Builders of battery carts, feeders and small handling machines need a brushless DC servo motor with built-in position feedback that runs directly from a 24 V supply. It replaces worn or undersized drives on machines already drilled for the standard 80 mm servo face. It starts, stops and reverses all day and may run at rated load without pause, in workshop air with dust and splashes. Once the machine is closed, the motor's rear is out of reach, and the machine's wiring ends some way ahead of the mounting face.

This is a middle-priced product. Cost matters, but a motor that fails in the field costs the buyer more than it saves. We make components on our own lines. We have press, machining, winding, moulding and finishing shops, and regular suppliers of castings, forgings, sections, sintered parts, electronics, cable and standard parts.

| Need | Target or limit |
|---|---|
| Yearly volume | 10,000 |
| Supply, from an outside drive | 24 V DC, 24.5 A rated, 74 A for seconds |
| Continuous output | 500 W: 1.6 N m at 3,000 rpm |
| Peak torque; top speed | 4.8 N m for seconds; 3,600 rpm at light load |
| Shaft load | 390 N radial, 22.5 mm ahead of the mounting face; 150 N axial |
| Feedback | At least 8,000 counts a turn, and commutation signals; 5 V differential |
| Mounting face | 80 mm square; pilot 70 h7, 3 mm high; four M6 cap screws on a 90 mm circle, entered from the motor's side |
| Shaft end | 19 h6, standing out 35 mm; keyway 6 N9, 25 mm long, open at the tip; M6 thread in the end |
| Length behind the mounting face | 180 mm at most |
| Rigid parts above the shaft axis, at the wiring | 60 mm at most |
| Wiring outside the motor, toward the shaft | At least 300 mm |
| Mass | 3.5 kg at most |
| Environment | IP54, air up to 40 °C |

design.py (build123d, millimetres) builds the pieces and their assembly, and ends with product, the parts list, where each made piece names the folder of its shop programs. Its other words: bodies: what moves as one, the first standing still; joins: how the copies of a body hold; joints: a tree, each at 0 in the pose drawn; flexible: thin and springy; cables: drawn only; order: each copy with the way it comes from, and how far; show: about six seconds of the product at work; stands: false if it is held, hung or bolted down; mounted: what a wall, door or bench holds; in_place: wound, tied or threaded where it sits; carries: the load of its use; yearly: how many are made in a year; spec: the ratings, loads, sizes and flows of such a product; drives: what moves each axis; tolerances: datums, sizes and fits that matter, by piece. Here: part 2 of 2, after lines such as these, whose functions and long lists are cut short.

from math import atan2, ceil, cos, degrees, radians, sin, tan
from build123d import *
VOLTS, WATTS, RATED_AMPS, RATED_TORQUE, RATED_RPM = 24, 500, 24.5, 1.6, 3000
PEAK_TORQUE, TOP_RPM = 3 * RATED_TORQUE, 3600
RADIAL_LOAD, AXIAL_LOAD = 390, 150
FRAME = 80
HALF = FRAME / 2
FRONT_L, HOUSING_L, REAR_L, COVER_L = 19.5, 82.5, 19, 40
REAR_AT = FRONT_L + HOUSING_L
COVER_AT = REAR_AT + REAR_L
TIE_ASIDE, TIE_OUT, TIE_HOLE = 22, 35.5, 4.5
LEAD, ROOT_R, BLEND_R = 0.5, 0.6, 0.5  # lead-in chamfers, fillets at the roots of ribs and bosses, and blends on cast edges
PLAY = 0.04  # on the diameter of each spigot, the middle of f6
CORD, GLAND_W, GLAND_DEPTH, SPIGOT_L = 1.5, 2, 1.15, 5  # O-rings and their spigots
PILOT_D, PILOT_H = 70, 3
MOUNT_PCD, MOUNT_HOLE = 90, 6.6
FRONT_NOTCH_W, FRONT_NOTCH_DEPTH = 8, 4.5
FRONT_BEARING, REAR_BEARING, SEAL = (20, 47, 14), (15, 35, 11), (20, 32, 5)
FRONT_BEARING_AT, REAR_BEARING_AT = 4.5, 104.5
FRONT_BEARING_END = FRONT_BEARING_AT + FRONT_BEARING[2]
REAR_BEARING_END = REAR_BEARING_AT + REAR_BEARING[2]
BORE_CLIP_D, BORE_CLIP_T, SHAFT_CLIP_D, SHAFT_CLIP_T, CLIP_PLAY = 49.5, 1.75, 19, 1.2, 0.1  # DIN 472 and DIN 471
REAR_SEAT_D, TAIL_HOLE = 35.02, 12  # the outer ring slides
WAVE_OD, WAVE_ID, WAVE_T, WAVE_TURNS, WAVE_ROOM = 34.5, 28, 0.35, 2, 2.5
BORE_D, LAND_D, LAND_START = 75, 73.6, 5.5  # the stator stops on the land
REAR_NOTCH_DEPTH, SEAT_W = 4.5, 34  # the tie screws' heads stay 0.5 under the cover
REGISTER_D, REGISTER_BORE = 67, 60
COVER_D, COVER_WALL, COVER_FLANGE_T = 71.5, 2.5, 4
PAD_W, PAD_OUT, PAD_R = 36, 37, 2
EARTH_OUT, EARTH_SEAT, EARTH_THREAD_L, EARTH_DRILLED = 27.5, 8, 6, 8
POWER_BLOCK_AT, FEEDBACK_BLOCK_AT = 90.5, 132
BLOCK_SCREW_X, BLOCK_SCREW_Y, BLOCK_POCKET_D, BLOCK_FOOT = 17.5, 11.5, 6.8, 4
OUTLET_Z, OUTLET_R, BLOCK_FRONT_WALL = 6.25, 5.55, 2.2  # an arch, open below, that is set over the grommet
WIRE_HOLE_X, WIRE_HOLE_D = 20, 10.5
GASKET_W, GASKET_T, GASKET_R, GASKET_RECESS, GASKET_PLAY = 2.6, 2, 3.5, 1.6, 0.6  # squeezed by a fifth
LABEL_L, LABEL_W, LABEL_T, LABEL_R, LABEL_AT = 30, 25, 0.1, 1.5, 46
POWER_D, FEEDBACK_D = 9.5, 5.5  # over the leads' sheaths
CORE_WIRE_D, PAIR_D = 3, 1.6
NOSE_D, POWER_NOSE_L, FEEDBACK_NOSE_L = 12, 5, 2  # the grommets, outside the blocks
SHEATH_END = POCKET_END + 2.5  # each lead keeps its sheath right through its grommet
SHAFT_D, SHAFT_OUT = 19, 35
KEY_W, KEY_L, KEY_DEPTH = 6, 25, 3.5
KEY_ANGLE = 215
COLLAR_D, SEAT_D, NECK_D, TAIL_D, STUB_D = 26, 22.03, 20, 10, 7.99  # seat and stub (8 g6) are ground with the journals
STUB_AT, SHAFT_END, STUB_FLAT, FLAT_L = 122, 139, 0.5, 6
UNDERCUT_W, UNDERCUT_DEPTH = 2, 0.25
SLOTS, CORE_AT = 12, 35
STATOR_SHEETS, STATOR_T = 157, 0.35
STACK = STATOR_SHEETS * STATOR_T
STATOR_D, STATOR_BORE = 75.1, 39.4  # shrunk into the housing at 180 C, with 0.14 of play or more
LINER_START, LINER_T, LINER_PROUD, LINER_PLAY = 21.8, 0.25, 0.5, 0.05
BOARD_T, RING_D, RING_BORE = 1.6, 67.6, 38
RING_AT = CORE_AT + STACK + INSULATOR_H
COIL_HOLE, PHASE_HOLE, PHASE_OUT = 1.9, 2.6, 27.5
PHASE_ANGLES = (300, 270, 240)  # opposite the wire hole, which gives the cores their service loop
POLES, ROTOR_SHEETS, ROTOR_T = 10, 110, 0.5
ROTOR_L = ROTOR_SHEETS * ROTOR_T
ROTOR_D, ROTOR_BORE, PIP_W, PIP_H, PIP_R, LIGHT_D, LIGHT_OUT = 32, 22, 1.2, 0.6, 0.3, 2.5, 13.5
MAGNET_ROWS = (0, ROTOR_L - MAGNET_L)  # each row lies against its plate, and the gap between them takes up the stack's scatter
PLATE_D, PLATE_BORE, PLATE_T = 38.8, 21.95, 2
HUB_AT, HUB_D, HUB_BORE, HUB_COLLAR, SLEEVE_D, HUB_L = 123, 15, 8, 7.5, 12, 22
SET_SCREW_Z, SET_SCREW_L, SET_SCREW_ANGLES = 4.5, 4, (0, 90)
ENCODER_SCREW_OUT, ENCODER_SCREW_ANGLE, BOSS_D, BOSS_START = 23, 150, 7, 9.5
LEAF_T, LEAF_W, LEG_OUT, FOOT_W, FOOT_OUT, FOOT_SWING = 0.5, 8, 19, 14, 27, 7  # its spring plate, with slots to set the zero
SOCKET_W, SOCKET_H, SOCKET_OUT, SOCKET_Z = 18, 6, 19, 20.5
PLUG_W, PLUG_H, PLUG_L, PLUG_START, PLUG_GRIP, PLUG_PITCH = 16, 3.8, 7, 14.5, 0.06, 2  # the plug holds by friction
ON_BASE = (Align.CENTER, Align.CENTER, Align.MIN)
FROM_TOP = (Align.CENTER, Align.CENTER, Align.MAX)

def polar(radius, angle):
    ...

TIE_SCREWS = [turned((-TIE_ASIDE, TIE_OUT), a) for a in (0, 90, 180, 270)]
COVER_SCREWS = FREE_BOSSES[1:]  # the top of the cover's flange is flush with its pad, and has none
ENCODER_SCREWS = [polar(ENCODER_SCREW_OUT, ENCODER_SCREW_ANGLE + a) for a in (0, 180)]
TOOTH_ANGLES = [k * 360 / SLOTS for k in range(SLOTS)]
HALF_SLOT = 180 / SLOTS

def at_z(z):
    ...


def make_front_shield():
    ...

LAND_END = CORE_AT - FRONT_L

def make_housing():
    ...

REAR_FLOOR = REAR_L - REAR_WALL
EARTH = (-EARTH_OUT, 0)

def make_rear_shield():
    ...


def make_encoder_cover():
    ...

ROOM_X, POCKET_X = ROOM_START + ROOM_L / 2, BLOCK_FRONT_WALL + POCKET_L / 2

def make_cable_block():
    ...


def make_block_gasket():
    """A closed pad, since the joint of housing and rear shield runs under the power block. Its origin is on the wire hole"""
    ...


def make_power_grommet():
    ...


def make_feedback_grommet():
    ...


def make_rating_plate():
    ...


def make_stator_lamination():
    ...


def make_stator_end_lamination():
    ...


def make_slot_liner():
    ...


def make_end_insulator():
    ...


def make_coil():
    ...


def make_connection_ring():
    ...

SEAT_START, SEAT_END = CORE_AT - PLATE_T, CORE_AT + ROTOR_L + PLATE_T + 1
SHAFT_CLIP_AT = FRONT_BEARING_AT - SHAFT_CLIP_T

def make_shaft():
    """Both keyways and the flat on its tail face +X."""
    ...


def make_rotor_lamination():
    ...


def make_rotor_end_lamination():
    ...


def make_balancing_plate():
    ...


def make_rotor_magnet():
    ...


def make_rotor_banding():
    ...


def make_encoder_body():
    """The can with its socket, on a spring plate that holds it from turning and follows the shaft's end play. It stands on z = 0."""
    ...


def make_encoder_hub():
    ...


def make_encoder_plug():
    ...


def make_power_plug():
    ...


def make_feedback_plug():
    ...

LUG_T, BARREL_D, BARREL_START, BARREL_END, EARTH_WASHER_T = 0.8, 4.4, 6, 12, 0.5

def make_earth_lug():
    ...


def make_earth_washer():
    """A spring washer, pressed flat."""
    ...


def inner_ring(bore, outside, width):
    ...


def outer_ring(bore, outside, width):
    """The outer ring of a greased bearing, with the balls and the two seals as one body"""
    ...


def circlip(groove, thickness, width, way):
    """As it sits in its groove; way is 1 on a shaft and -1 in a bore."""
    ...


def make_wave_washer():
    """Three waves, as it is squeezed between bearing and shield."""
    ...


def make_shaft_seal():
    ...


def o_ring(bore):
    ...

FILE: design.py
def socket_screw(d, length, head_d, head_h, key):
    with BuildPart() as p:
        Cylinder(d / 2, length, align=FROM_TOP)
        chamfer(p.edges().group_by(Axis.Z)[0], 0.12 * d)
        if head_h:
            Cylinder(head_d / 2, head_h, align=ON_BASE)
            fillet(p.edges().group_by(Axis.Z)[-1], 0.1 * d)
        with BuildSketch(at_z(head_h)):
            RegularPolygon(key / 2, 6, major_radius=False)
        extrude(amount=-0.52 * d, mode=Mode.SUBTRACT)
    return p.part


M3, M4 = (5.5, 3, 2.5), (7, 4, 3)  # ISO 4762: head diameter, head height, key

# ---------------------------------------------------------------- placing

MOTOR = Plane((0, 0, HALF), x_dir=(0, 1, 0), z_dir=(1, 0, 0)).location
FLIP = Rot(180, 0, 0)
BLOCKS = [Pos(POWER_BLOCK_AT, 0, FRAME), Pos(FEEDBACK_BLOCK_AT, 0, HALF + PAD_OUT)]
POWER_PLUG_AT, FEEDBACK_PLUG_AT = (-145, 62), (-178, 66)


def on_axis(station, spot=(0, 0), angle=0):
    return MOTOR * Pos(*spot, station) * Rot(0, 0, angle)


def on_rotor(station, angle=0):
    return on_axis(station, angle=KEY_ANGLE + angle)


if __name__ == "__main__":
    stator_lamination, rotor_lamination = make_stator_lamination(), make_rotor_lamination()
    insulator, liner, coil = make_end_insulator(), make_slot_liner(), make_coil()
    magnet, plate = make_rotor_magnet(), make_balancing_plate()
    block, gasket, shield_ring = make_cable_block(), make_block_gasket(), o_ring(72)
    tie_screw, short_screw, encoder_screw = socket_screw(4, 25, *M4), socket_screw(3, 8, *M3), socket_screw(3, 6, *M3)
    set_screw = socket_screw(3, SET_SCREW_L, 0, 0, 1.5)
    assembly = Compound(children=[
        on_axis(0) * make_front_shield(),  # Front shield-1
        on_axis(FRONT_L) * make_housing(),  # Housing-1
        on_axis(REAR_AT) * make_rear_shield(),  # Rear shield-1
        on_axis(COVER_AT) * make_encoder_cover(),  # Encoder cover-1
        *[place * block for place in BLOCKS],  # Cable block
        *[place * Pos(WIRE_HOLE_X, 0, (GASKET_RECESS - GASKET_T) / 2) * gasket for place in BLOCKS],  # Block gasket
        BLOCKS[0] * make_power_grommet(),  # Power grommet-1
        BLOCKS[1] * make_feedback_grommet(),  # Feedback grommet-1
        Pos(LABEL_AT + LABEL_L / 2, 0, FRAME) * make_rating_plate(),  # Rating plate-1
        *[on_axis(CORE_AT + k * STATOR_T) * stator_lamination for k in range(STATOR_SHEETS - 1)],  # Stator lamination
        on_axis(CORE_AT + STACK - STATOR_T) * make_stator_end_lamination(),  # Stator end lamination-1
        on_axis(CORE_AT) * FLIP * insulator,  # End insulator-1
        on_axis(CORE_AT + STACK) * insulator,  # End insulator-2
        *[on_axis(CORE_AT - LINER_PROUD, angle=a + HALF_SLOT) * liner for a in TOOTH_ANGLES],  # Slot liner
        *[on_axis(CORE_AT, angle=a) * coil for a in TOOTH_ANGLES],  # Stator coil
        on_axis(RING_AT) * make_connection_ring(),  # Connection ring-1
        on_rotor(0) * make_shaft(),  # Shaft-1
        *[on_rotor(CORE_AT + k * ROTOR_T) * rotor_lamination for k in range(ROTOR_SHEETS - 1)],  # Rotor lamination
        on_rotor(CORE_AT + ROTOR_L - ROTOR_T) * make_rotor_end_lamination(),  # Rotor end lamination-1
        *[on_rotor(z) * plate for z in (SEAT_START, CORE_AT + ROTOR_L)],  # Balancing plate
        *[on_rotor(CORE_AT + row, k * 360 / POLES) * magnet for row in MAGNET_ROWS for k in range(POLES)],  # Rotor magnet
        on_rotor(CORE_AT) * make_rotor_banding(),  # Rotor banding-1
        on_axis(FRONT_BEARING_AT) * inner_ring(*FRONT_BEARING),  # Front bearing inner ring-1
        on_axis(FRONT_BEARING_AT) * outer_ring(*FRONT_BEARING),  # Front bearing outer ring-1
        on_axis(REAR_BEARING_AT) * inner_ring(*REAR_BEARING),  # Rear bearing inner ring-1
        on_axis(REAR_BEARING_AT) * outer_ring(*REAR_BEARING),  # Rear bearing outer ring-1
        on_axis(FRONT_BEARING_END) * circlip(BORE_CLIP_D, BORE_CLIP_T, 4.4, -1),  # Bore circlip-1
        on_rotor(SHAFT_CLIP_AT) * circlip(SHAFT_CLIP_D, SHAFT_CLIP_T, 2.6, 1),  # Shaft circlip-1
        on_axis(REAR_BEARING_END) * make_wave_washer(),  # Wave washer-1
        on_axis(-PILOT_H) * make_shaft_seal(),  # Shaft seal-1
        *[on_axis(z) * shield_ring for z in (FRONT_L + SPIGOT_L / 2, REAR_AT - SPIGOT_L / 2)],  # Shield O-ring
        on_axis(COVER_AT + SPIGOT_L / 2) * o_ring(64),  # Cover O-ring-1
        on_axis(COVER_AT) * make_encoder_body(),  # Encoder body-1
        on_rotor(HUB_AT) * make_encoder_hub(),  # Encoder hub-1
        *[on_rotor(HUB_AT + SET_SCREW_Z, a) * Rot(0, 90, 0) * Pos(0, 0, STUB_D / 2 - flat + SET_SCREW_L) * set_screw for a, flat in zip(SET_SCREW_ANGLES, (STUB_FLAT, 0))],  # Hub set screw, thread lock
        on_axis(COVER_AT + SOCKET_Z, (0, -PLUG_START - PLUG_L / 2)) * make_encoder_plug(),  # Encoder plug-1
        on_axis(REAR_AT + EARTH_SEAT, EARTH) * make_earth_lug(),  # Earth lug-1
        on_axis(REAR_AT + EARTH_SEAT - LUG_T, EARTH) * FLIP * make_earth_washer(),  # Earth washer-1
        on_axis(REAR_AT + EARTH_SEAT - LUG_T - EARTH_WASHER_T, EARTH) * FLIP * socket_screw(4, 6, *M4),  # Earth screw-1
        *[on_axis(FRONT_NOTCH_DEPTH, spot) * FLIP * tie_screw for spot in TIE_SCREWS],  # Tie screw, thread lock
        *[on_axis(COVER_AT - REAR_NOTCH_DEPTH, spot) * tie_screw for spot in TIE_SCREWS],  # Tie screw, thread lock
        *[on_axis(COVER_AT + COVER_FLANGE_T, spot) * short_screw for spot in COVER_SCREWS],  # Cover screw, thread lock
        *[place * Pos(BLOCK_SCREW_X, y, BLOCK_FOOT) * short_screw for place in BLOCKS for y in (-BLOCK_SCREW_Y, BLOCK_SCREW_Y)],  # Block screw, thread lock
        *[on_axis(COVER_AT + LEAF_T, spot) * encoder_screw for spot in ENCODER_SCREWS],  # Encoder screw, thread lock
        Pos(*POWER_PLUG_AT) * make_power_plug(),  # Power plug-1
        Pos(*FEEDBACK_PLUG_AT) * make_feedback_plug(),  # Feedback plug-1
    ])


# ---------------------------------------------------------------- product


def copies(name, count):
    return [f"{name}-{k + 1}" for k in range(count)]


def one_by_one(names, way, travel):
    return [{"put": [name], "from": way, "travel": travel} for name in names]


def way_point(x, y, z, *heading):
    return ["stator", [x, y, z], list(heading)]


def lead(points, first, last):
    """A lead through points, each passed in the direction from the one before to the one after."""
    headings = [first, *[tuple((Vector(b) - Vector(a)).normalized()) for a, b in zip(points, points[2:])], last]
    return [way_point(*p, *h) for p, h in zip(points, headings)]


STATOR_STACK = [*copies("Stator lamination", STATOR_SHEETS - 1), "Stator end lamination-1"]
ROTOR_STACK = [*copies("Rotor lamination", ROTOR_SHEETS - 1), "Rotor end lamination-1"]
COILS, LINERS, MAGNETS = copies("Stator coil", SLOTS), copies("Slot liner", SLOTS), copies("Rotor magnet", POLES * len(MAGNET_ROWS))
OVER_UNDERCUT = ceil(UNDERCUT_W / STATOR_T)  # these sheets hold by their locks alone
REARWARD, FORWARD, UP, DOWN = [1, 0, 0], [-1, 0, 0], [0, 0, 1], [0, 0, -1]
POWER_Z, FEEDBACK_Z = FRAME + OUTLET_Z, HALF + PAD_OUT + OUTLET_Z
BLACK = "#1d1e1d paint"


def outward(angle):
    return [0, *polar(1, angle)]


POWER_LEAD = [way_point(POWER_BLOCK_AT + SHEATH_END, 0, POWER_Z, *FORWARD)] + lead([
    (POWER_BLOCK_AT - POWER_NOSE_L, 0, POWER_Z), (70, 0, 88.5), (41, -1, 99), (12, -3, 111), (-16, -4, 119.5), (-45, -5, 122.5), (-70, -5, 121.5),
    (-110, -4, 110), (-138, 0, 82), (POWER_PLUG_AT[0], 10, 47), (POWER_PLUG_AT[0], 34, 23), (*POWER_PLUG_AT, 16.75),
], FORWARD, (0, 1, 0))
FEEDBACK_LEAD = [way_point(FEEDBACK_BLOCK_AT + SHEATH_END, 0, FEEDBACK_Z, *FORWARD)] + lead([
    (FEEDBACK_BLOCK_AT + 4, 0, FEEDBACK_Z), (125.5, 0, 86.8), (113.5, 0, 100), (92, 1, 115.5), (69, 2, 123), (40, 4, 125), (12, 6, 122), (-17, 8, 117.5),
    (-46, 9, 113.5), (-90, 10, 111.5), (-142, 11, 100), (-172, 14, 68), (FEEDBACK_PLUG_AT[0], 24, 30), (FEEDBACK_PLUG_AT[0], 44, 11), (*FEEDBACK_PLUG_AT, 7.05),
], FORWARD, (0, 1, 0))


def down_the_hole(block_x, level, aside, above, radius, back=0.0):
    """A core from inside its sheath along a cable block, and round a bend into the wire hole, so far back from its middle;
    aside and above: its place in the bundle."""
    hole = block_x + WIRE_HOLE_X + back
    return [
        way_point(block_x + POCKET_X, aside, level + above, *REARWARD), way_point(hole - radius, aside, level + above, *REARWARD),
        way_point(hole + above, aside, level - radius, *DOWN),
    ]


def power_core(aside, above):
    return down_the_hole(POWER_BLOCK_AT, POWER_Z, aside * CORE_WIRE_D / 2, above * CORE_WIRE_D / 2, 3.55 * CORE_WIRE_D, 0.6)


def phase_core(aside, above, pad_angle):
    """From the wire hole it lies in half a turn round the bearing's boss, and comes forward to its pad on the connection ring."""
    way, lane = power_core(aside, above), LOOP_OUT + aside * CORE_WIRE_D / 2
    x, y, z = way[-1][1]
    bend = (y * y + (z - HALF) ** 2 - lane * lane) / (2 * (lane - y))
    first, last = degrees(atan2(z - HALF, y + bend)), pad_angle - 360 + LOOP_RAMP
    for k in range(5):
        a = first + (last - first) * k / 4
        across, up = polar(lane, a)
        way.append(way_point(x, across, HALF + up, *outward(a - 90)))
    across, up = polar(PHASE_OUT, pad_angle)
    arc = Edge.make_tangent_arc(*way[-1][1:], (RING_AT + BOARD_T + 1, across, HALF + up))
    return way + [way_point(*arc @ t, *arc % t) for t in (0.5, 1)]


def earth_core():
    x = REAR_AT + EARTH_SEAT + 0.2 - BARREL_D / 2
    return power_core(-1, 1) + [
        way_point(x + 4, -8.5, HALF + 26.5, -0.1, -0.95, -0.3), way_point(x + 1, -21.5, HALF + 21.5, -0.2, -0.85, -0.5),
        way_point(x, -EARTH_OUT, HALF + BARREL_END, *DOWN), way_point(x, -EARTH_OUT, HALF + BARREL_START, *DOWN),
    ]


def feedback_pair(aside, above, pin_x):
    """The socket faces away from the wire hole, which leaves the pairs slack enough to draw the cover off."""
    way = down_the_hole(FEEDBACK_BLOCK_AT, FEEDBACK_Z, aside, above, 4.5 * PAIR_D)
    x, z, r = COVER_AT + SOCKET_Z, HALF - PLUG_START - PLUG_L, 3.5 * PAIR_D
    return way + [
        way_point(x + 2 * r, pin_x, HALF, *DOWN), way_point(x + 2 * r, pin_x, z - 1, *DOWN), way_point(x + r, pin_x, z - 1 - r, *FORWARD),
        way_point(x, pin_x, z - 1, *UP), way_point(x, pin_x, z, *UP),
    ]


# The ways inside
LOOP_OUT, LOOP_RAMP = 26.5, 45  # the service loop's radius, and the angle over which a core comes forward
POWER_CORES = {
    "red plastic": phase_core(1, -1, PHASE_ANGLES[0]), "white plastic": phase_core(-1, -1, PHASE_ANGLES[1]),
    "black plastic": phase_core(1, 1, PHASE_ANGLES[2]), "green plastic": earth_core(),
}
PAIR_PLACES = [polar(PAIR_D, a) for a in (180, 120, 240)] + [(0, 0)] + [polar(PAIR_D, a) for a in (300, 60, 0)]
FEEDBACK_PAIRS = [feedback_pair(*place, (k - len(PAIR_PLACES) // 2) * PLUG_PITCH) for k, place in enumerate(PAIR_PLACES)]
ENCODER = "hollow-shaft optical encoder 35 mm, bore 8, 2500 lines, A B Z and U V W for 10 poles, RS-422, 5 V, -20 to 115 C, on a spring plate"
HUB_THREADS = [
    {"male": False, "d": 3, "pitch": 0.5, "from": [*polar(HUB_D / 2, a), SET_SCREW_Z], "to": [*polar(HUB_BORE / 2, a), SET_SCREW_Z]} for a in SET_SCREW_ANGLES
]


def spigot_fits(diameter, z, way, grade):
    """The spigot's two lands, and the floor of the O-ring's groove between them."""
    lands = ((SPIGOT_L - GLAND_W) / 4, (SPIGOT_L + GLAND_W + LEAD) / 2)
    return [
        *[{"at": [(diameter - PLAY) / 2, 0, z + way * h], "size": grade, "position": 0.03, "ra": 1.6} for h in lands],
        {"at": [diameter / 2 - GLAND_DEPTH, 0, z + way * SPIGOT_L / 2], "size": "h9", "ra": 1.6},
    ]


product = {
    "name": "80 mm brushless DC servo motor, 24 V 500 W, with encoder",
    "yearly": 10000,
    "pieces": {
        "Front shield": {"folder": "front_shield", "material": "aluminium A380", "finish": BLACK},
        "Housing": {"folder": "housing", "material": "aluminium 6063-T6", "finish": BLACK},
        "Rear shield": {"folder": "rear_shield", "material": "aluminium A380", "finish": BLACK},
        "Encoder cover": {"folder": "encoder_cover", "material": "aluminium A380", "finish": BLACK},
        "Cable block": {"folder": "cable_block", "material": "aluminium A380", "finish": "#353837 paint"},
        "Block gasket": {"folder": "block_gasket", "material": "rubber NBR", "finish": "black rubber"},
        # The grommets are a vulcanisate (TPV) of 85 Shore A, good for 125 C, like the leads' sheaths
        "Power grommet": {"folder": "power_grommet", "material": "TPE", "finish": "#262727 rubber"},
        "Feedback grommet": {"folder": "feedback_grommet", "material": "TPE", "finish": "black rubber"},
        "Rating plate": {"folder": "rating_plate", "material": "PET", "finish": "#cfd6d8 plastic"},
        "Stator lamination": {"folder": "stator_lamination", "material": "electrical steel M270-35A", "finish": "steel"},
        "Stator end lamination": {"folder": "stator_end_lamination", "material": "electrical steel M270-35A", "finish": "steel"},
        "End insulator": {"folder": "end_insulator", "material": "PA6-GF30 V0", "finish": "#e8e4d8 plastic"},
        "Slot liner": {"folder": "slot_liner", "material": "PET", "finish": "white plastic"},
        "Stator coil": {"folder": "stator_coil", "material": "copper", "finish": "copper", "flexible": True},  # soft wire as it is wound, and stiff once varnished
        "Connection ring": {"folder": "connection_ring", "material": "FR4", "finish": "green plastic"},
        "Shaft": {"folder": "shaft", "material": "steel C45", "finish": "steel"},
        "Rotor lamination": {"folder": "rotor_lamination", "material": "electrical steel M400-50A", "finish": "steel"},
        "Rotor end lamination": {"folder": "rotor_end_lamination", "material": "electrical steel M400-50A", "finish": "steel"},
        "Balancing plate": {"folder": "balancing_plate", "material": "aluminium 5052-H32", "finish": "aluminium"},
        "Rotor magnet": {"bought": "NdFeB arc magnet N38SH, R19 x R16 x 27.3, 31 degrees", "material": "neodymium", "finish": "nickel", "grams": 5.8},
        "Rotor banding": {"bought": "glass-fibre banding tape 0.2 mm, epoxy-impregnated", "material": "glass fibre", "finish": "#d9d2a8 plastic", "grams": 2.5},
        "Front bearing inner ring": {"bought": "BEARING 6204", "grams": 30},
        "Front bearing outer ring": {"bought": "BEARING 6204", "grams": 76},
        "Rear bearing inner ring": {"bought": "BEARING 6202", "grams": 12},
        "Rear bearing outer ring": {"bought": "BEARING 6202", "grams": 33},
        "Bore circlip": {"bought": "circlip DIN 472 47 x 1.75", "material": "spring steel", "finish": "blackened steel", "grams": 6, "flexible": True},
        "Shaft circlip": {"bought": "circlip DIN 471 20 x 1.2", "material": "spring steel", "finish": "blackened steel", "grams": 1.3, "flexible": True},
        "Wave washer": {"bought": "nested wave spring washer for bearing 6202, 34.5 x 28, 2 turns of 0.35, free height 4.4, 90 N at 2.5", "material": "spring steel", "finish": "blackened steel", "grams": 1.8, "flexible": True},
        "Shaft seal": {"bought": "radial shaft seal 20 x 32 x 5 NBR", "material": "rubber NBR", "finish": "black rubber", "grams": 5},
        "Shield O-ring": {"bought": "ORING 72x1.5"},
        "Cover O-ring": {"bought": "ORING 64x1.5"},
        "Encoder body": {"bought": ENCODER, "material": "aluminium", "finish": "black plastic", "grams": 38},
        "Encoder hub": {"bought": ENCODER, "material": "brass", "finish": "brass", "grams": 16, "threads": HUB_THREADS},
        "Encoder plug": {"bought": "keyed encoder plug, 15 ways, 125 C, with crimp contacts", "material": "PA6", "finish": "white plastic", "grams": 0.7},
        "Power plug": {"bought": "power plug, 2 x 2 Anderson Powerpole PP75 keyed as a block, 75 A, with 12 AWG crimp contacts", "material": "PC", "finish": "black plastic", "grams": 70},
        "Feedback plug": {"bought": "signal plug 3 x 5 ways, 4.2 mm pitch, with crimp contacts", "material": "PA6", "finish": "white plastic", "grams": 7},
        "Earth lug": {"bought": "crimp ring terminal M4, 12 AWG", "material": "copper", "finish": "tin", "grams": 0.9},
        "Earth washer": {"bought": "DIN137 M4"},
        "Earth screw": {"bought": "ISO4762 M4x6"},
        "Tie screw, thread lock": {"bought": "ISO4762 M4x25", "finish": BLACK},
        "Cover screw, thread lock": {"bought": "ISO4762 M3x8", "finish": BLACK},
        "Block screw, thread lock": {"bought": "ISO4762 M3x8", "finish": "blackened steel"},
        "Encoder screw, thread lock": {"bought": "ISO4762 M3x6", "finish": "blackened steel"},
        "Hub set screw, thread lock": {"bought": "ISO4026 M3x4"},
    },
    "bodies": {
        "stator": ["Front shield-1"],
        "rotor": [
            "Shaft-1", *ROTOR_STACK, *copies("Balancing plate", 2), *MAGNETS, "Rotor banding-1", "Front bearing inner ring-1",
            "Rear bearing inner ring-1", "Shaft circlip-1", "Encoder hub-1", *copies("Hub set screw, thread lock", 2),
        ],
    },
    "joints": [{"name": "shaft", "type": "hinge", "on": "stator", "moves": "rotor", "at": [0, 0, HALF], "axis": REARWARD}],
    "drives": [{"joint": "shaft", "by": ["Stator coil-1", "Rotor banding-1"], "rated": RATED_TORQUE, "peak": round(PEAK_TORQUE, 1), "speed": 6 * TOP_RPM}],
    "joins": [
        *[[sheet, behind, "press"] for stack in (STATOR_STACK, ROTOR_STACK) for sheet, behind in zip(stack, stack[1:])],  # the locks
        # Shrunk in and also bonded with retaining compound, which holds a stack from the small end of the punch's scatter when hot
        *[[sheet, "Housing-1", "press"] for sheet in STATOR_STACK[OVER_UNDERCUT:]],
        # One dip in varnish bonds core, insulators, liners, coils and ring into a block; each names one neighbour as glued
        ["End insulator-1", STATOR_STACK[0], "glue"],
        ["End insulator-2", STATOR_STACK[-1], "glue"],
        *[[liner, "End insulator-2", "glue"] for liner in LINERS],
        *[[coil, "End insulator-2", "glue"] for coil in COILS],
        ["Connection ring-1", "End insulator-2", "glue"],
        *[[coil, "Connection ring-1", "solder"] for coil in COILS],
        *[[sheet, "Shaft-1", "press"] for sheet in ROTOR_STACK + copies("Balancing plate", 2)],
        # Each magnet is glued to the 55 sheets under it, between their pips
        *[[magnet, "Rotor banding-1", "glue"] for magnet in MAGNETS],
        *[[magnet, f"Balancing plate-{1 + k // POLES}", "glue"] for k, magnet in enumerate(MAGNETS)],
        ["Front bearing inner ring-1", "Shaft-1", "press"],
        ["Rear bearing inner ring-1", "Shaft-1", "press"],
        ["Front bearing outer ring-1", "Front shield-1", "press"],
        ["Shaft seal-1", "Front shield-1", "press"],
        # The circlips are set into their grooves with pliers
        ["Bore circlip-1", "Front shield-1", "snap"],
        ["Shaft circlip-1", "Shaft-1", "snap"],
        ["Power grommet-1", "Cable block-1", "press"],
        ["Feedback grommet-1", "Cable block-2", "press"],
        ["Block gasket-1", "Rear shield-1", "press"],
        ["Block gasket-2", "Encoder cover-1", "press"],
        ["Encoder plug-1", "Encoder body-1", "press"],  # a friction lock that fingers part
        ["Rating plate-1", "Housing-1", "glue"],
    ],
    # Both rails come from the servo drive, which stands outside and also holds the fuse, the current limit and the stop circuit.
    #   Motor rail: the drive's three-phase bridge, 24 V, 24.5 A, 74 A for seconds. Power plug (75 A), power lead (4 x 12 AWG),
    #     pads U, V, W of the connection ring, coils. The fourth core goes to the earth lug on the rear shield.
    #   Encoder rail: the drive's 5 V, 0.2 A, limited there. Feedback plug, feedback lead (7 pairs, screened), encoder plug.
    #     Six pairs bring A, B, Z (10,000 counts a turn) and U, V, W to the drive's RS-422 inputs. There is no brake and no fan.
    "cables": [
        # Both leads are round, filled cables; their extruded sheaths run through the grommets and end inside the blocks
        {"d": POWER_D, "finish": "#262727 rubber", "through": POWER_LEAD},
        {"d": FEEDBACK_D, "finish": "black rubber", "through": FEEDBACK_LEAD},
        *[{"d": CORE_WIRE_D, "finish": finish, "through": way} for finish, way in POWER_CORES.items()],
        *[{"d": PAIR_D, "finish": "grey plastic", "through": way} for way in FEEDBACK_PAIRS],
    ],
    # Each lead is made up and tested beforehand, with its grommet moulded on and its outer plug crimped; cables have no steps
    "order": [
        # Both packs are stacked and locked in their dies, and leave the press whole
        *[{"group": name, "steps": [{"put": stack[:1]}, *one_by_one(stack[1:], REARWARD, 10)]} for name, stack in (("stator pack", STATOR_STACK), ("rotor pack", ROTOR_STACK))],
        {"group": "wound stator", "steps": [
            {"put": ["@stator pack"]},
            {"put": ["End insulator-1"], "from": FORWARD, "travel": 20},
            {"put": ["End insulator-2"], "from": REARWARD, "travel": 20},
            {"put": LINERS, "from": REARWARD, "travel": 75},
            {"put": COILS, "in_place": "wound"},
            {"put": ["Connection ring-1"], "from": REARWARD, "travel": 15},  # down the posts, while a comb holds the stiff wire ends upright
        ]},
        {"group": "housed stator", "steps": [{"put": ["Housing-1"]}, {"put": ["@wound stator"], "from": REARWARD, "travel": 90}]},
        {"group": "rotor", "steps": [
            {"put": ["Shaft-1"]},
            *one_by_one(["Balancing plate-1", "@rotor pack", "Balancing plate-2"], REARWARD, 110),
            *[{"put": [magnet], "from": outward(KEY_ANGLE + k * 360 / POLES), "travel": 15} for k, magnet in enumerate(MAGNETS)],
            {"put": ["Rotor banding-1"], "in_place": "wound"},
            {"put": ["Rear bearing inner ring-1", "Rear bearing outer ring-1"], "from": REARWARD, "travel": 40},
        ]},
        {"group": "rear end", "steps": [
            {"put": ["Rear shield-1"]},
            {"put": ["Block gasket-1"], "from": UP, "travel": 12},  # the power lead's bare ends go in through its nozzle, and the earth lug is crimped on
            {"put": ["Earth lug-1"], "from": FORWARD, "travel": 20},
            {"put": ["Earth washer-1"], "from": FORWARD, "travel": 20},
            {"put": ["Earth screw-1"], "from": FORWARD, "travel": 25},
            {"put": ["Wave washer-1"], "from": FORWARD, "travel": 30},
            {"put": ["Shield O-ring-2"], "from": FORWARD, "travel": 10},
            {"put": ["Cover O-ring-1"], "from": REARWARD, "travel": 10},
        ]},
        # The feedback lead's crimped contacts go in through the nozzle, and are clicked into the encoder plug
        {"group": "cover", "steps": [{"put": ["Encoder cover-1"]}, {"put": ["Block gasket-2"], "from": UP, "travel": 12}]},
        {"put": ["Front shield-1"]},
        {"put": ["Front bearing inner ring-1", "Front bearing outer ring-1"], "from": REARWARD, "travel": 30},
        {"put": ["Bore circlip-1"], "from": REARWARD, "travel": 15},
        {"put": ["Shield O-ring-1"], "from": REARWARD, "travel": 10},
        {"put": ["@rotor"], "from": REARWARD, "travel": 70},
        {"put": ["Shaft circlip-1"], "from": FORWARD, "travel": 45},
        {"put": ["Shaft seal-1"], "from": FORWARD, "travel": 45},
        # The magnets pull hard: the shaft stands between its two centres, and the housing rides over it on a slide
        {"put": ["@housed stator"], "from": REARWARD, "travel": 125},
        {"put": copies("Tie screw, thread lock", 4), "from": FORWARD, "travel": 40},
        # The phase cores are soldered to the ring in the open, with the shield 35 off. As it closes they lie down round its boss; none is pulled through
        {"put": ["@rear end"], "from": REARWARD, "travel": 45},
        {"put": copies("Tie screw, thread lock", 8)[4:], "from": REARWARD, "travel": 40},
        {"put": ["Encoder body-1", "Encoder hub-1"], "from": REARWARD, "travel": 25},
        *[{"put": [f"Hub set screw, thread lock-{k + 1}"], "from": outward(KEY_ANGLE + a), "travel": 10} for k, a in enumerate(SET_SCREW_ANGLES)],
        {"put": copies("Encoder screw, thread lock", 2), "from": REARWARD, "travel": 35},  # once the zero is set, with the rotor held by two phases
        {"put": ["Encoder plug-1"], "from": DOWN, "travel": 12},
        {"put": ["@cover"], "from": REARWARD, "travel": 40},
        {"put": copies("Cover screw, thread lock", 3), "from": REARWARD, "travel": 50},
        {"put": ["Power grommet-1", "Power plug-1"], "from": UP, "travel": 40},
        {"put": ["Feedback grommet-1", "Feedback plug-1"], "from": UP, "travel": 40},
        {"put": copies("Cable block", 2), "from": UP, "travel": 20},
        {"put": copies("Block screw, thread lock", 4), "from": UP, "travel": 25},
        {"put": ["Rating plate-1"], "from": UP, "travel": 10},
    ],
    "carries": [
        {"on": ["Shaft-1"], "newtons": RADIAL_LOAD},
        {"on": ["Shaft-1"], "newtons": AXIAL_LOAD, "way": REARWARD},
    ],
    "stands": False, "mounted": ["Front shield-1"],  # it lies steady on a bench, but works bolted by its flange
    # Spigots and register are f6 and f7 in H6 and H7 bores: 0.03 to 0.07 of play keeps a bearing within 0.035 of the stator's axis
    "tolerances": {
        "Front shield": {"general": "ISO 2768-mK", "datums": [[HALF - 1, 0, FRONT_L], [(BORE_D - PLAY) / 2, 0, FRONT_L + 0.75]], "features": [
            *spigot_fits(BORE_D, FRONT_L, 1, "js6"),
            {"at": [PILOT_D / 2, 0, -PILOT_H / 2], "size": "h7", "position": 0.04, "ra": 1.6},
            {"at": [FRONT_BEARING[1] / 2, 0, FRONT_BEARING_END - 5], "size": [-0.013, 0.003], "position": 0.03, "ra": 0.8},  # K6
            {"at": [SEAL[1] / 2, 0, 0], "size": "H8", "position": 0.05, "ra": 1.6},
            {"at": [BORE_CLIP_D / 2, 0, FRONT_BEARING_END + 1], "size": "H12"},
            {"at": [FRONT_BEARING[1] / 2 - 1, 0, FRONT_BEARING_AT], "place": 0.05},
            {"at": [BORE_CLIP_D / 2 - 0.5, 0, FRONT_BEARING_END + BORE_CLIP_T + CLIP_PLAY], "place": 0.04},
            {"at": [HALF - 2, 0, 0], "place": 0.05},
        ]},
        "Rear shield": {"general": "ISO 2768-mK", "datums": [[HALF - 1, 0, 0], [(BORE_D - PLAY) / 2, 0, -0.75]], "features": [
            *spigot_fits(BORE_D, 0, -1, "js6"),
            *spigot_fits(REGISTER_D, REAR_L, 1, "js7"),
            {"at": [REAR_SEAT_D / 2, 0, REAR_FLOOR - 5], "size": "H6", "position": 0.03, "ra": 0.8},
            {"at": [WAVE_ID / 2, 0, REAR_FLOOR], "place": 0.05},
            {"at": [ENCODER_SCREW_OUT, 0, REAR_L], "place": 0.05},
            *[{"at": [x + TIE_HOLE / 2 + 0.7, y, REAR_L - REAR_NOTCH_DEPTH], "place": 0.1} for x, y in TIE_SCREWS],
        ]},
        "Housing": {"general": "ISO 2768-mK", "datums": [[HALF - 1, 0, HOUSING_L], [BORE_D / 2, 0, HOUSING_L / 2]], "features": [
            {"at": [BORE_D / 2, 0, HOUSING_L / 2], "size": "H6", "position": 0.03, "ra": 1.6},
            {"at": [BORE_D / 2, 0, LAND_START / 2], "size": "H6", "position": 0.03, "ra": 1.6},
            {"at": [HALF - 1, 0, 0], "place": 0.05},
            {"at": [(BORE_D + LAND_D) / 4, 0, LAND_END], "place": 0.1},
        ]},
        "Encoder cover": {"general": "ISO 2768-mK", "datums": [[HALF - 3, 0, 0], [REGISTER_D / 2, 0, SPIGOT_L / 2]], "features": [
            {"at": [REGISTER_D / 2, 0, SPIGOT_L / 2], "size": "H7", "ra": 1.6},
        ]},
        "Shaft": {"general": "ISO 2768-mK", "datums": [[COLLAR_D / 2 - 1.5, 0, FRONT_BEARING_END], [FRONT_BEARING[0] / 2, 0, FRONT_BEARING_AT + 5]], "features": [
            {"at": [-SHAFT_D / 2, 0, -SHAFT_OUT / 2], "size": "h6", "position": 0.02, "ra": 0.8},
            {"at": [FRONT_BEARING[0] / 2, 0, FRONT_BEARING_AT + 5], "size": [0, 0.011], "ra": 0.4},  # tight in its bearing, to the top of k5
            {"at": [REAR_BEARING[0] / 2, 0, REAR_BEARING_AT + 5], "size": [0, 0.009], "position": 0.02, "ra": 0.4},  # likewise
            {"at": [-SEAT_D / 2, 0, CORE_AT + ROTOR_L / 2], "size": "js6", "position": 0.02, "ra": 0.8},  # 22 p6
            {"at": [-STUB_D / 2, 0, SHAFT_END - 4], "size": "js6", "position": 0.02, "ra": 0.8},  # 8 g6
            {"at": [SHAFT_D / 2 - KEY_DEPTH / 2, 0, KEY_L - SHAFT_OUT], "size": [-0.03, 0], "position": 0.04, "ra": 3.2},  # 6 N9: the keyway's round end, and its width all along
            {"at": [SHAFT_CLIP_D / 2, 0, SHAFT_CLIP_AT + SHAFT_CLIP_T / 2], "size": "h11"},
            {"at": [NECK_D / 2 - 1, 0, REAR_BEARING_AT], "place": 0.05},
            {"at": [FRONT_BEARING[0] / 2 - 0.25, 0, SHAFT_CLIP_AT - CLIP_PLAY], "place": 0.04},
        ]},
        # The bands that the dies hold leave the stator 0.03 to 0.14 tight in the housing, and the rotor's core up to 0.08 on its seat, never loose
        **{name: {"general": "ISO 2768-fH", "features": [
            {"at": [-STATOR_D / 2, 0, STATOR_T / 2], "size": [-0.05, 0.04]}, {"at": [STATOR_BORE / 2, 0, STATOR_T / 2], "size": "H10", "position": 0.08},
        ]} for name in ("Stator lamination", "Stator end lamination")},
        **{name: {"general": "ISO 2768-fH", "features": [{"at": [-ROTOR_BORE / 2, 0, ROTOR_T / 2], "size": [-0.04, 0.02]}]}
           for name in ("Rotor lamination", "Rotor end lamination")},
        "Balancing plate": {"general": "ISO 2768-mK", "features": [
            {"at": [PLATE_BORE / 2, 0, PLATE_T / 2], "size": [0, 0.06]}, {"at": [PLATE_D / 2, 0, PLATE_T / 2], "size": "h10", "position": 0.08},
        ]},
    },
    "spec": {
        "grams": 3000,
        "volts": VOLTS, "watts": WATTS, "rpm": RATED_RPM,  # watts at the shaft
        "ip": 54,
        "mates": [["Front shield-1", f"PCD {MOUNT_PCD}"]],
        "loads": [
            {"joint": "shaft", "newton_metres": round(PEAK_TORQUE, 1)},
            {"on": "Shaft-1", "newtons": RADIAL_LOAD, "way": DOWN, "at": [KEY_L / 2 - SHAFT_OUT, 0, HALF + SHAFT_D / 2]},
        ],
    },
    "show": [
        {"move": {"shaft": -90}, "seconds": 0.8},
        {"move": {"shaft": 90}, "seconds": 1},
        {"move": {"shaft": 1530}, "seconds": 3, "steady": True},
        {"move": {"shaft": 1440}, "seconds": 1},
    ],
}
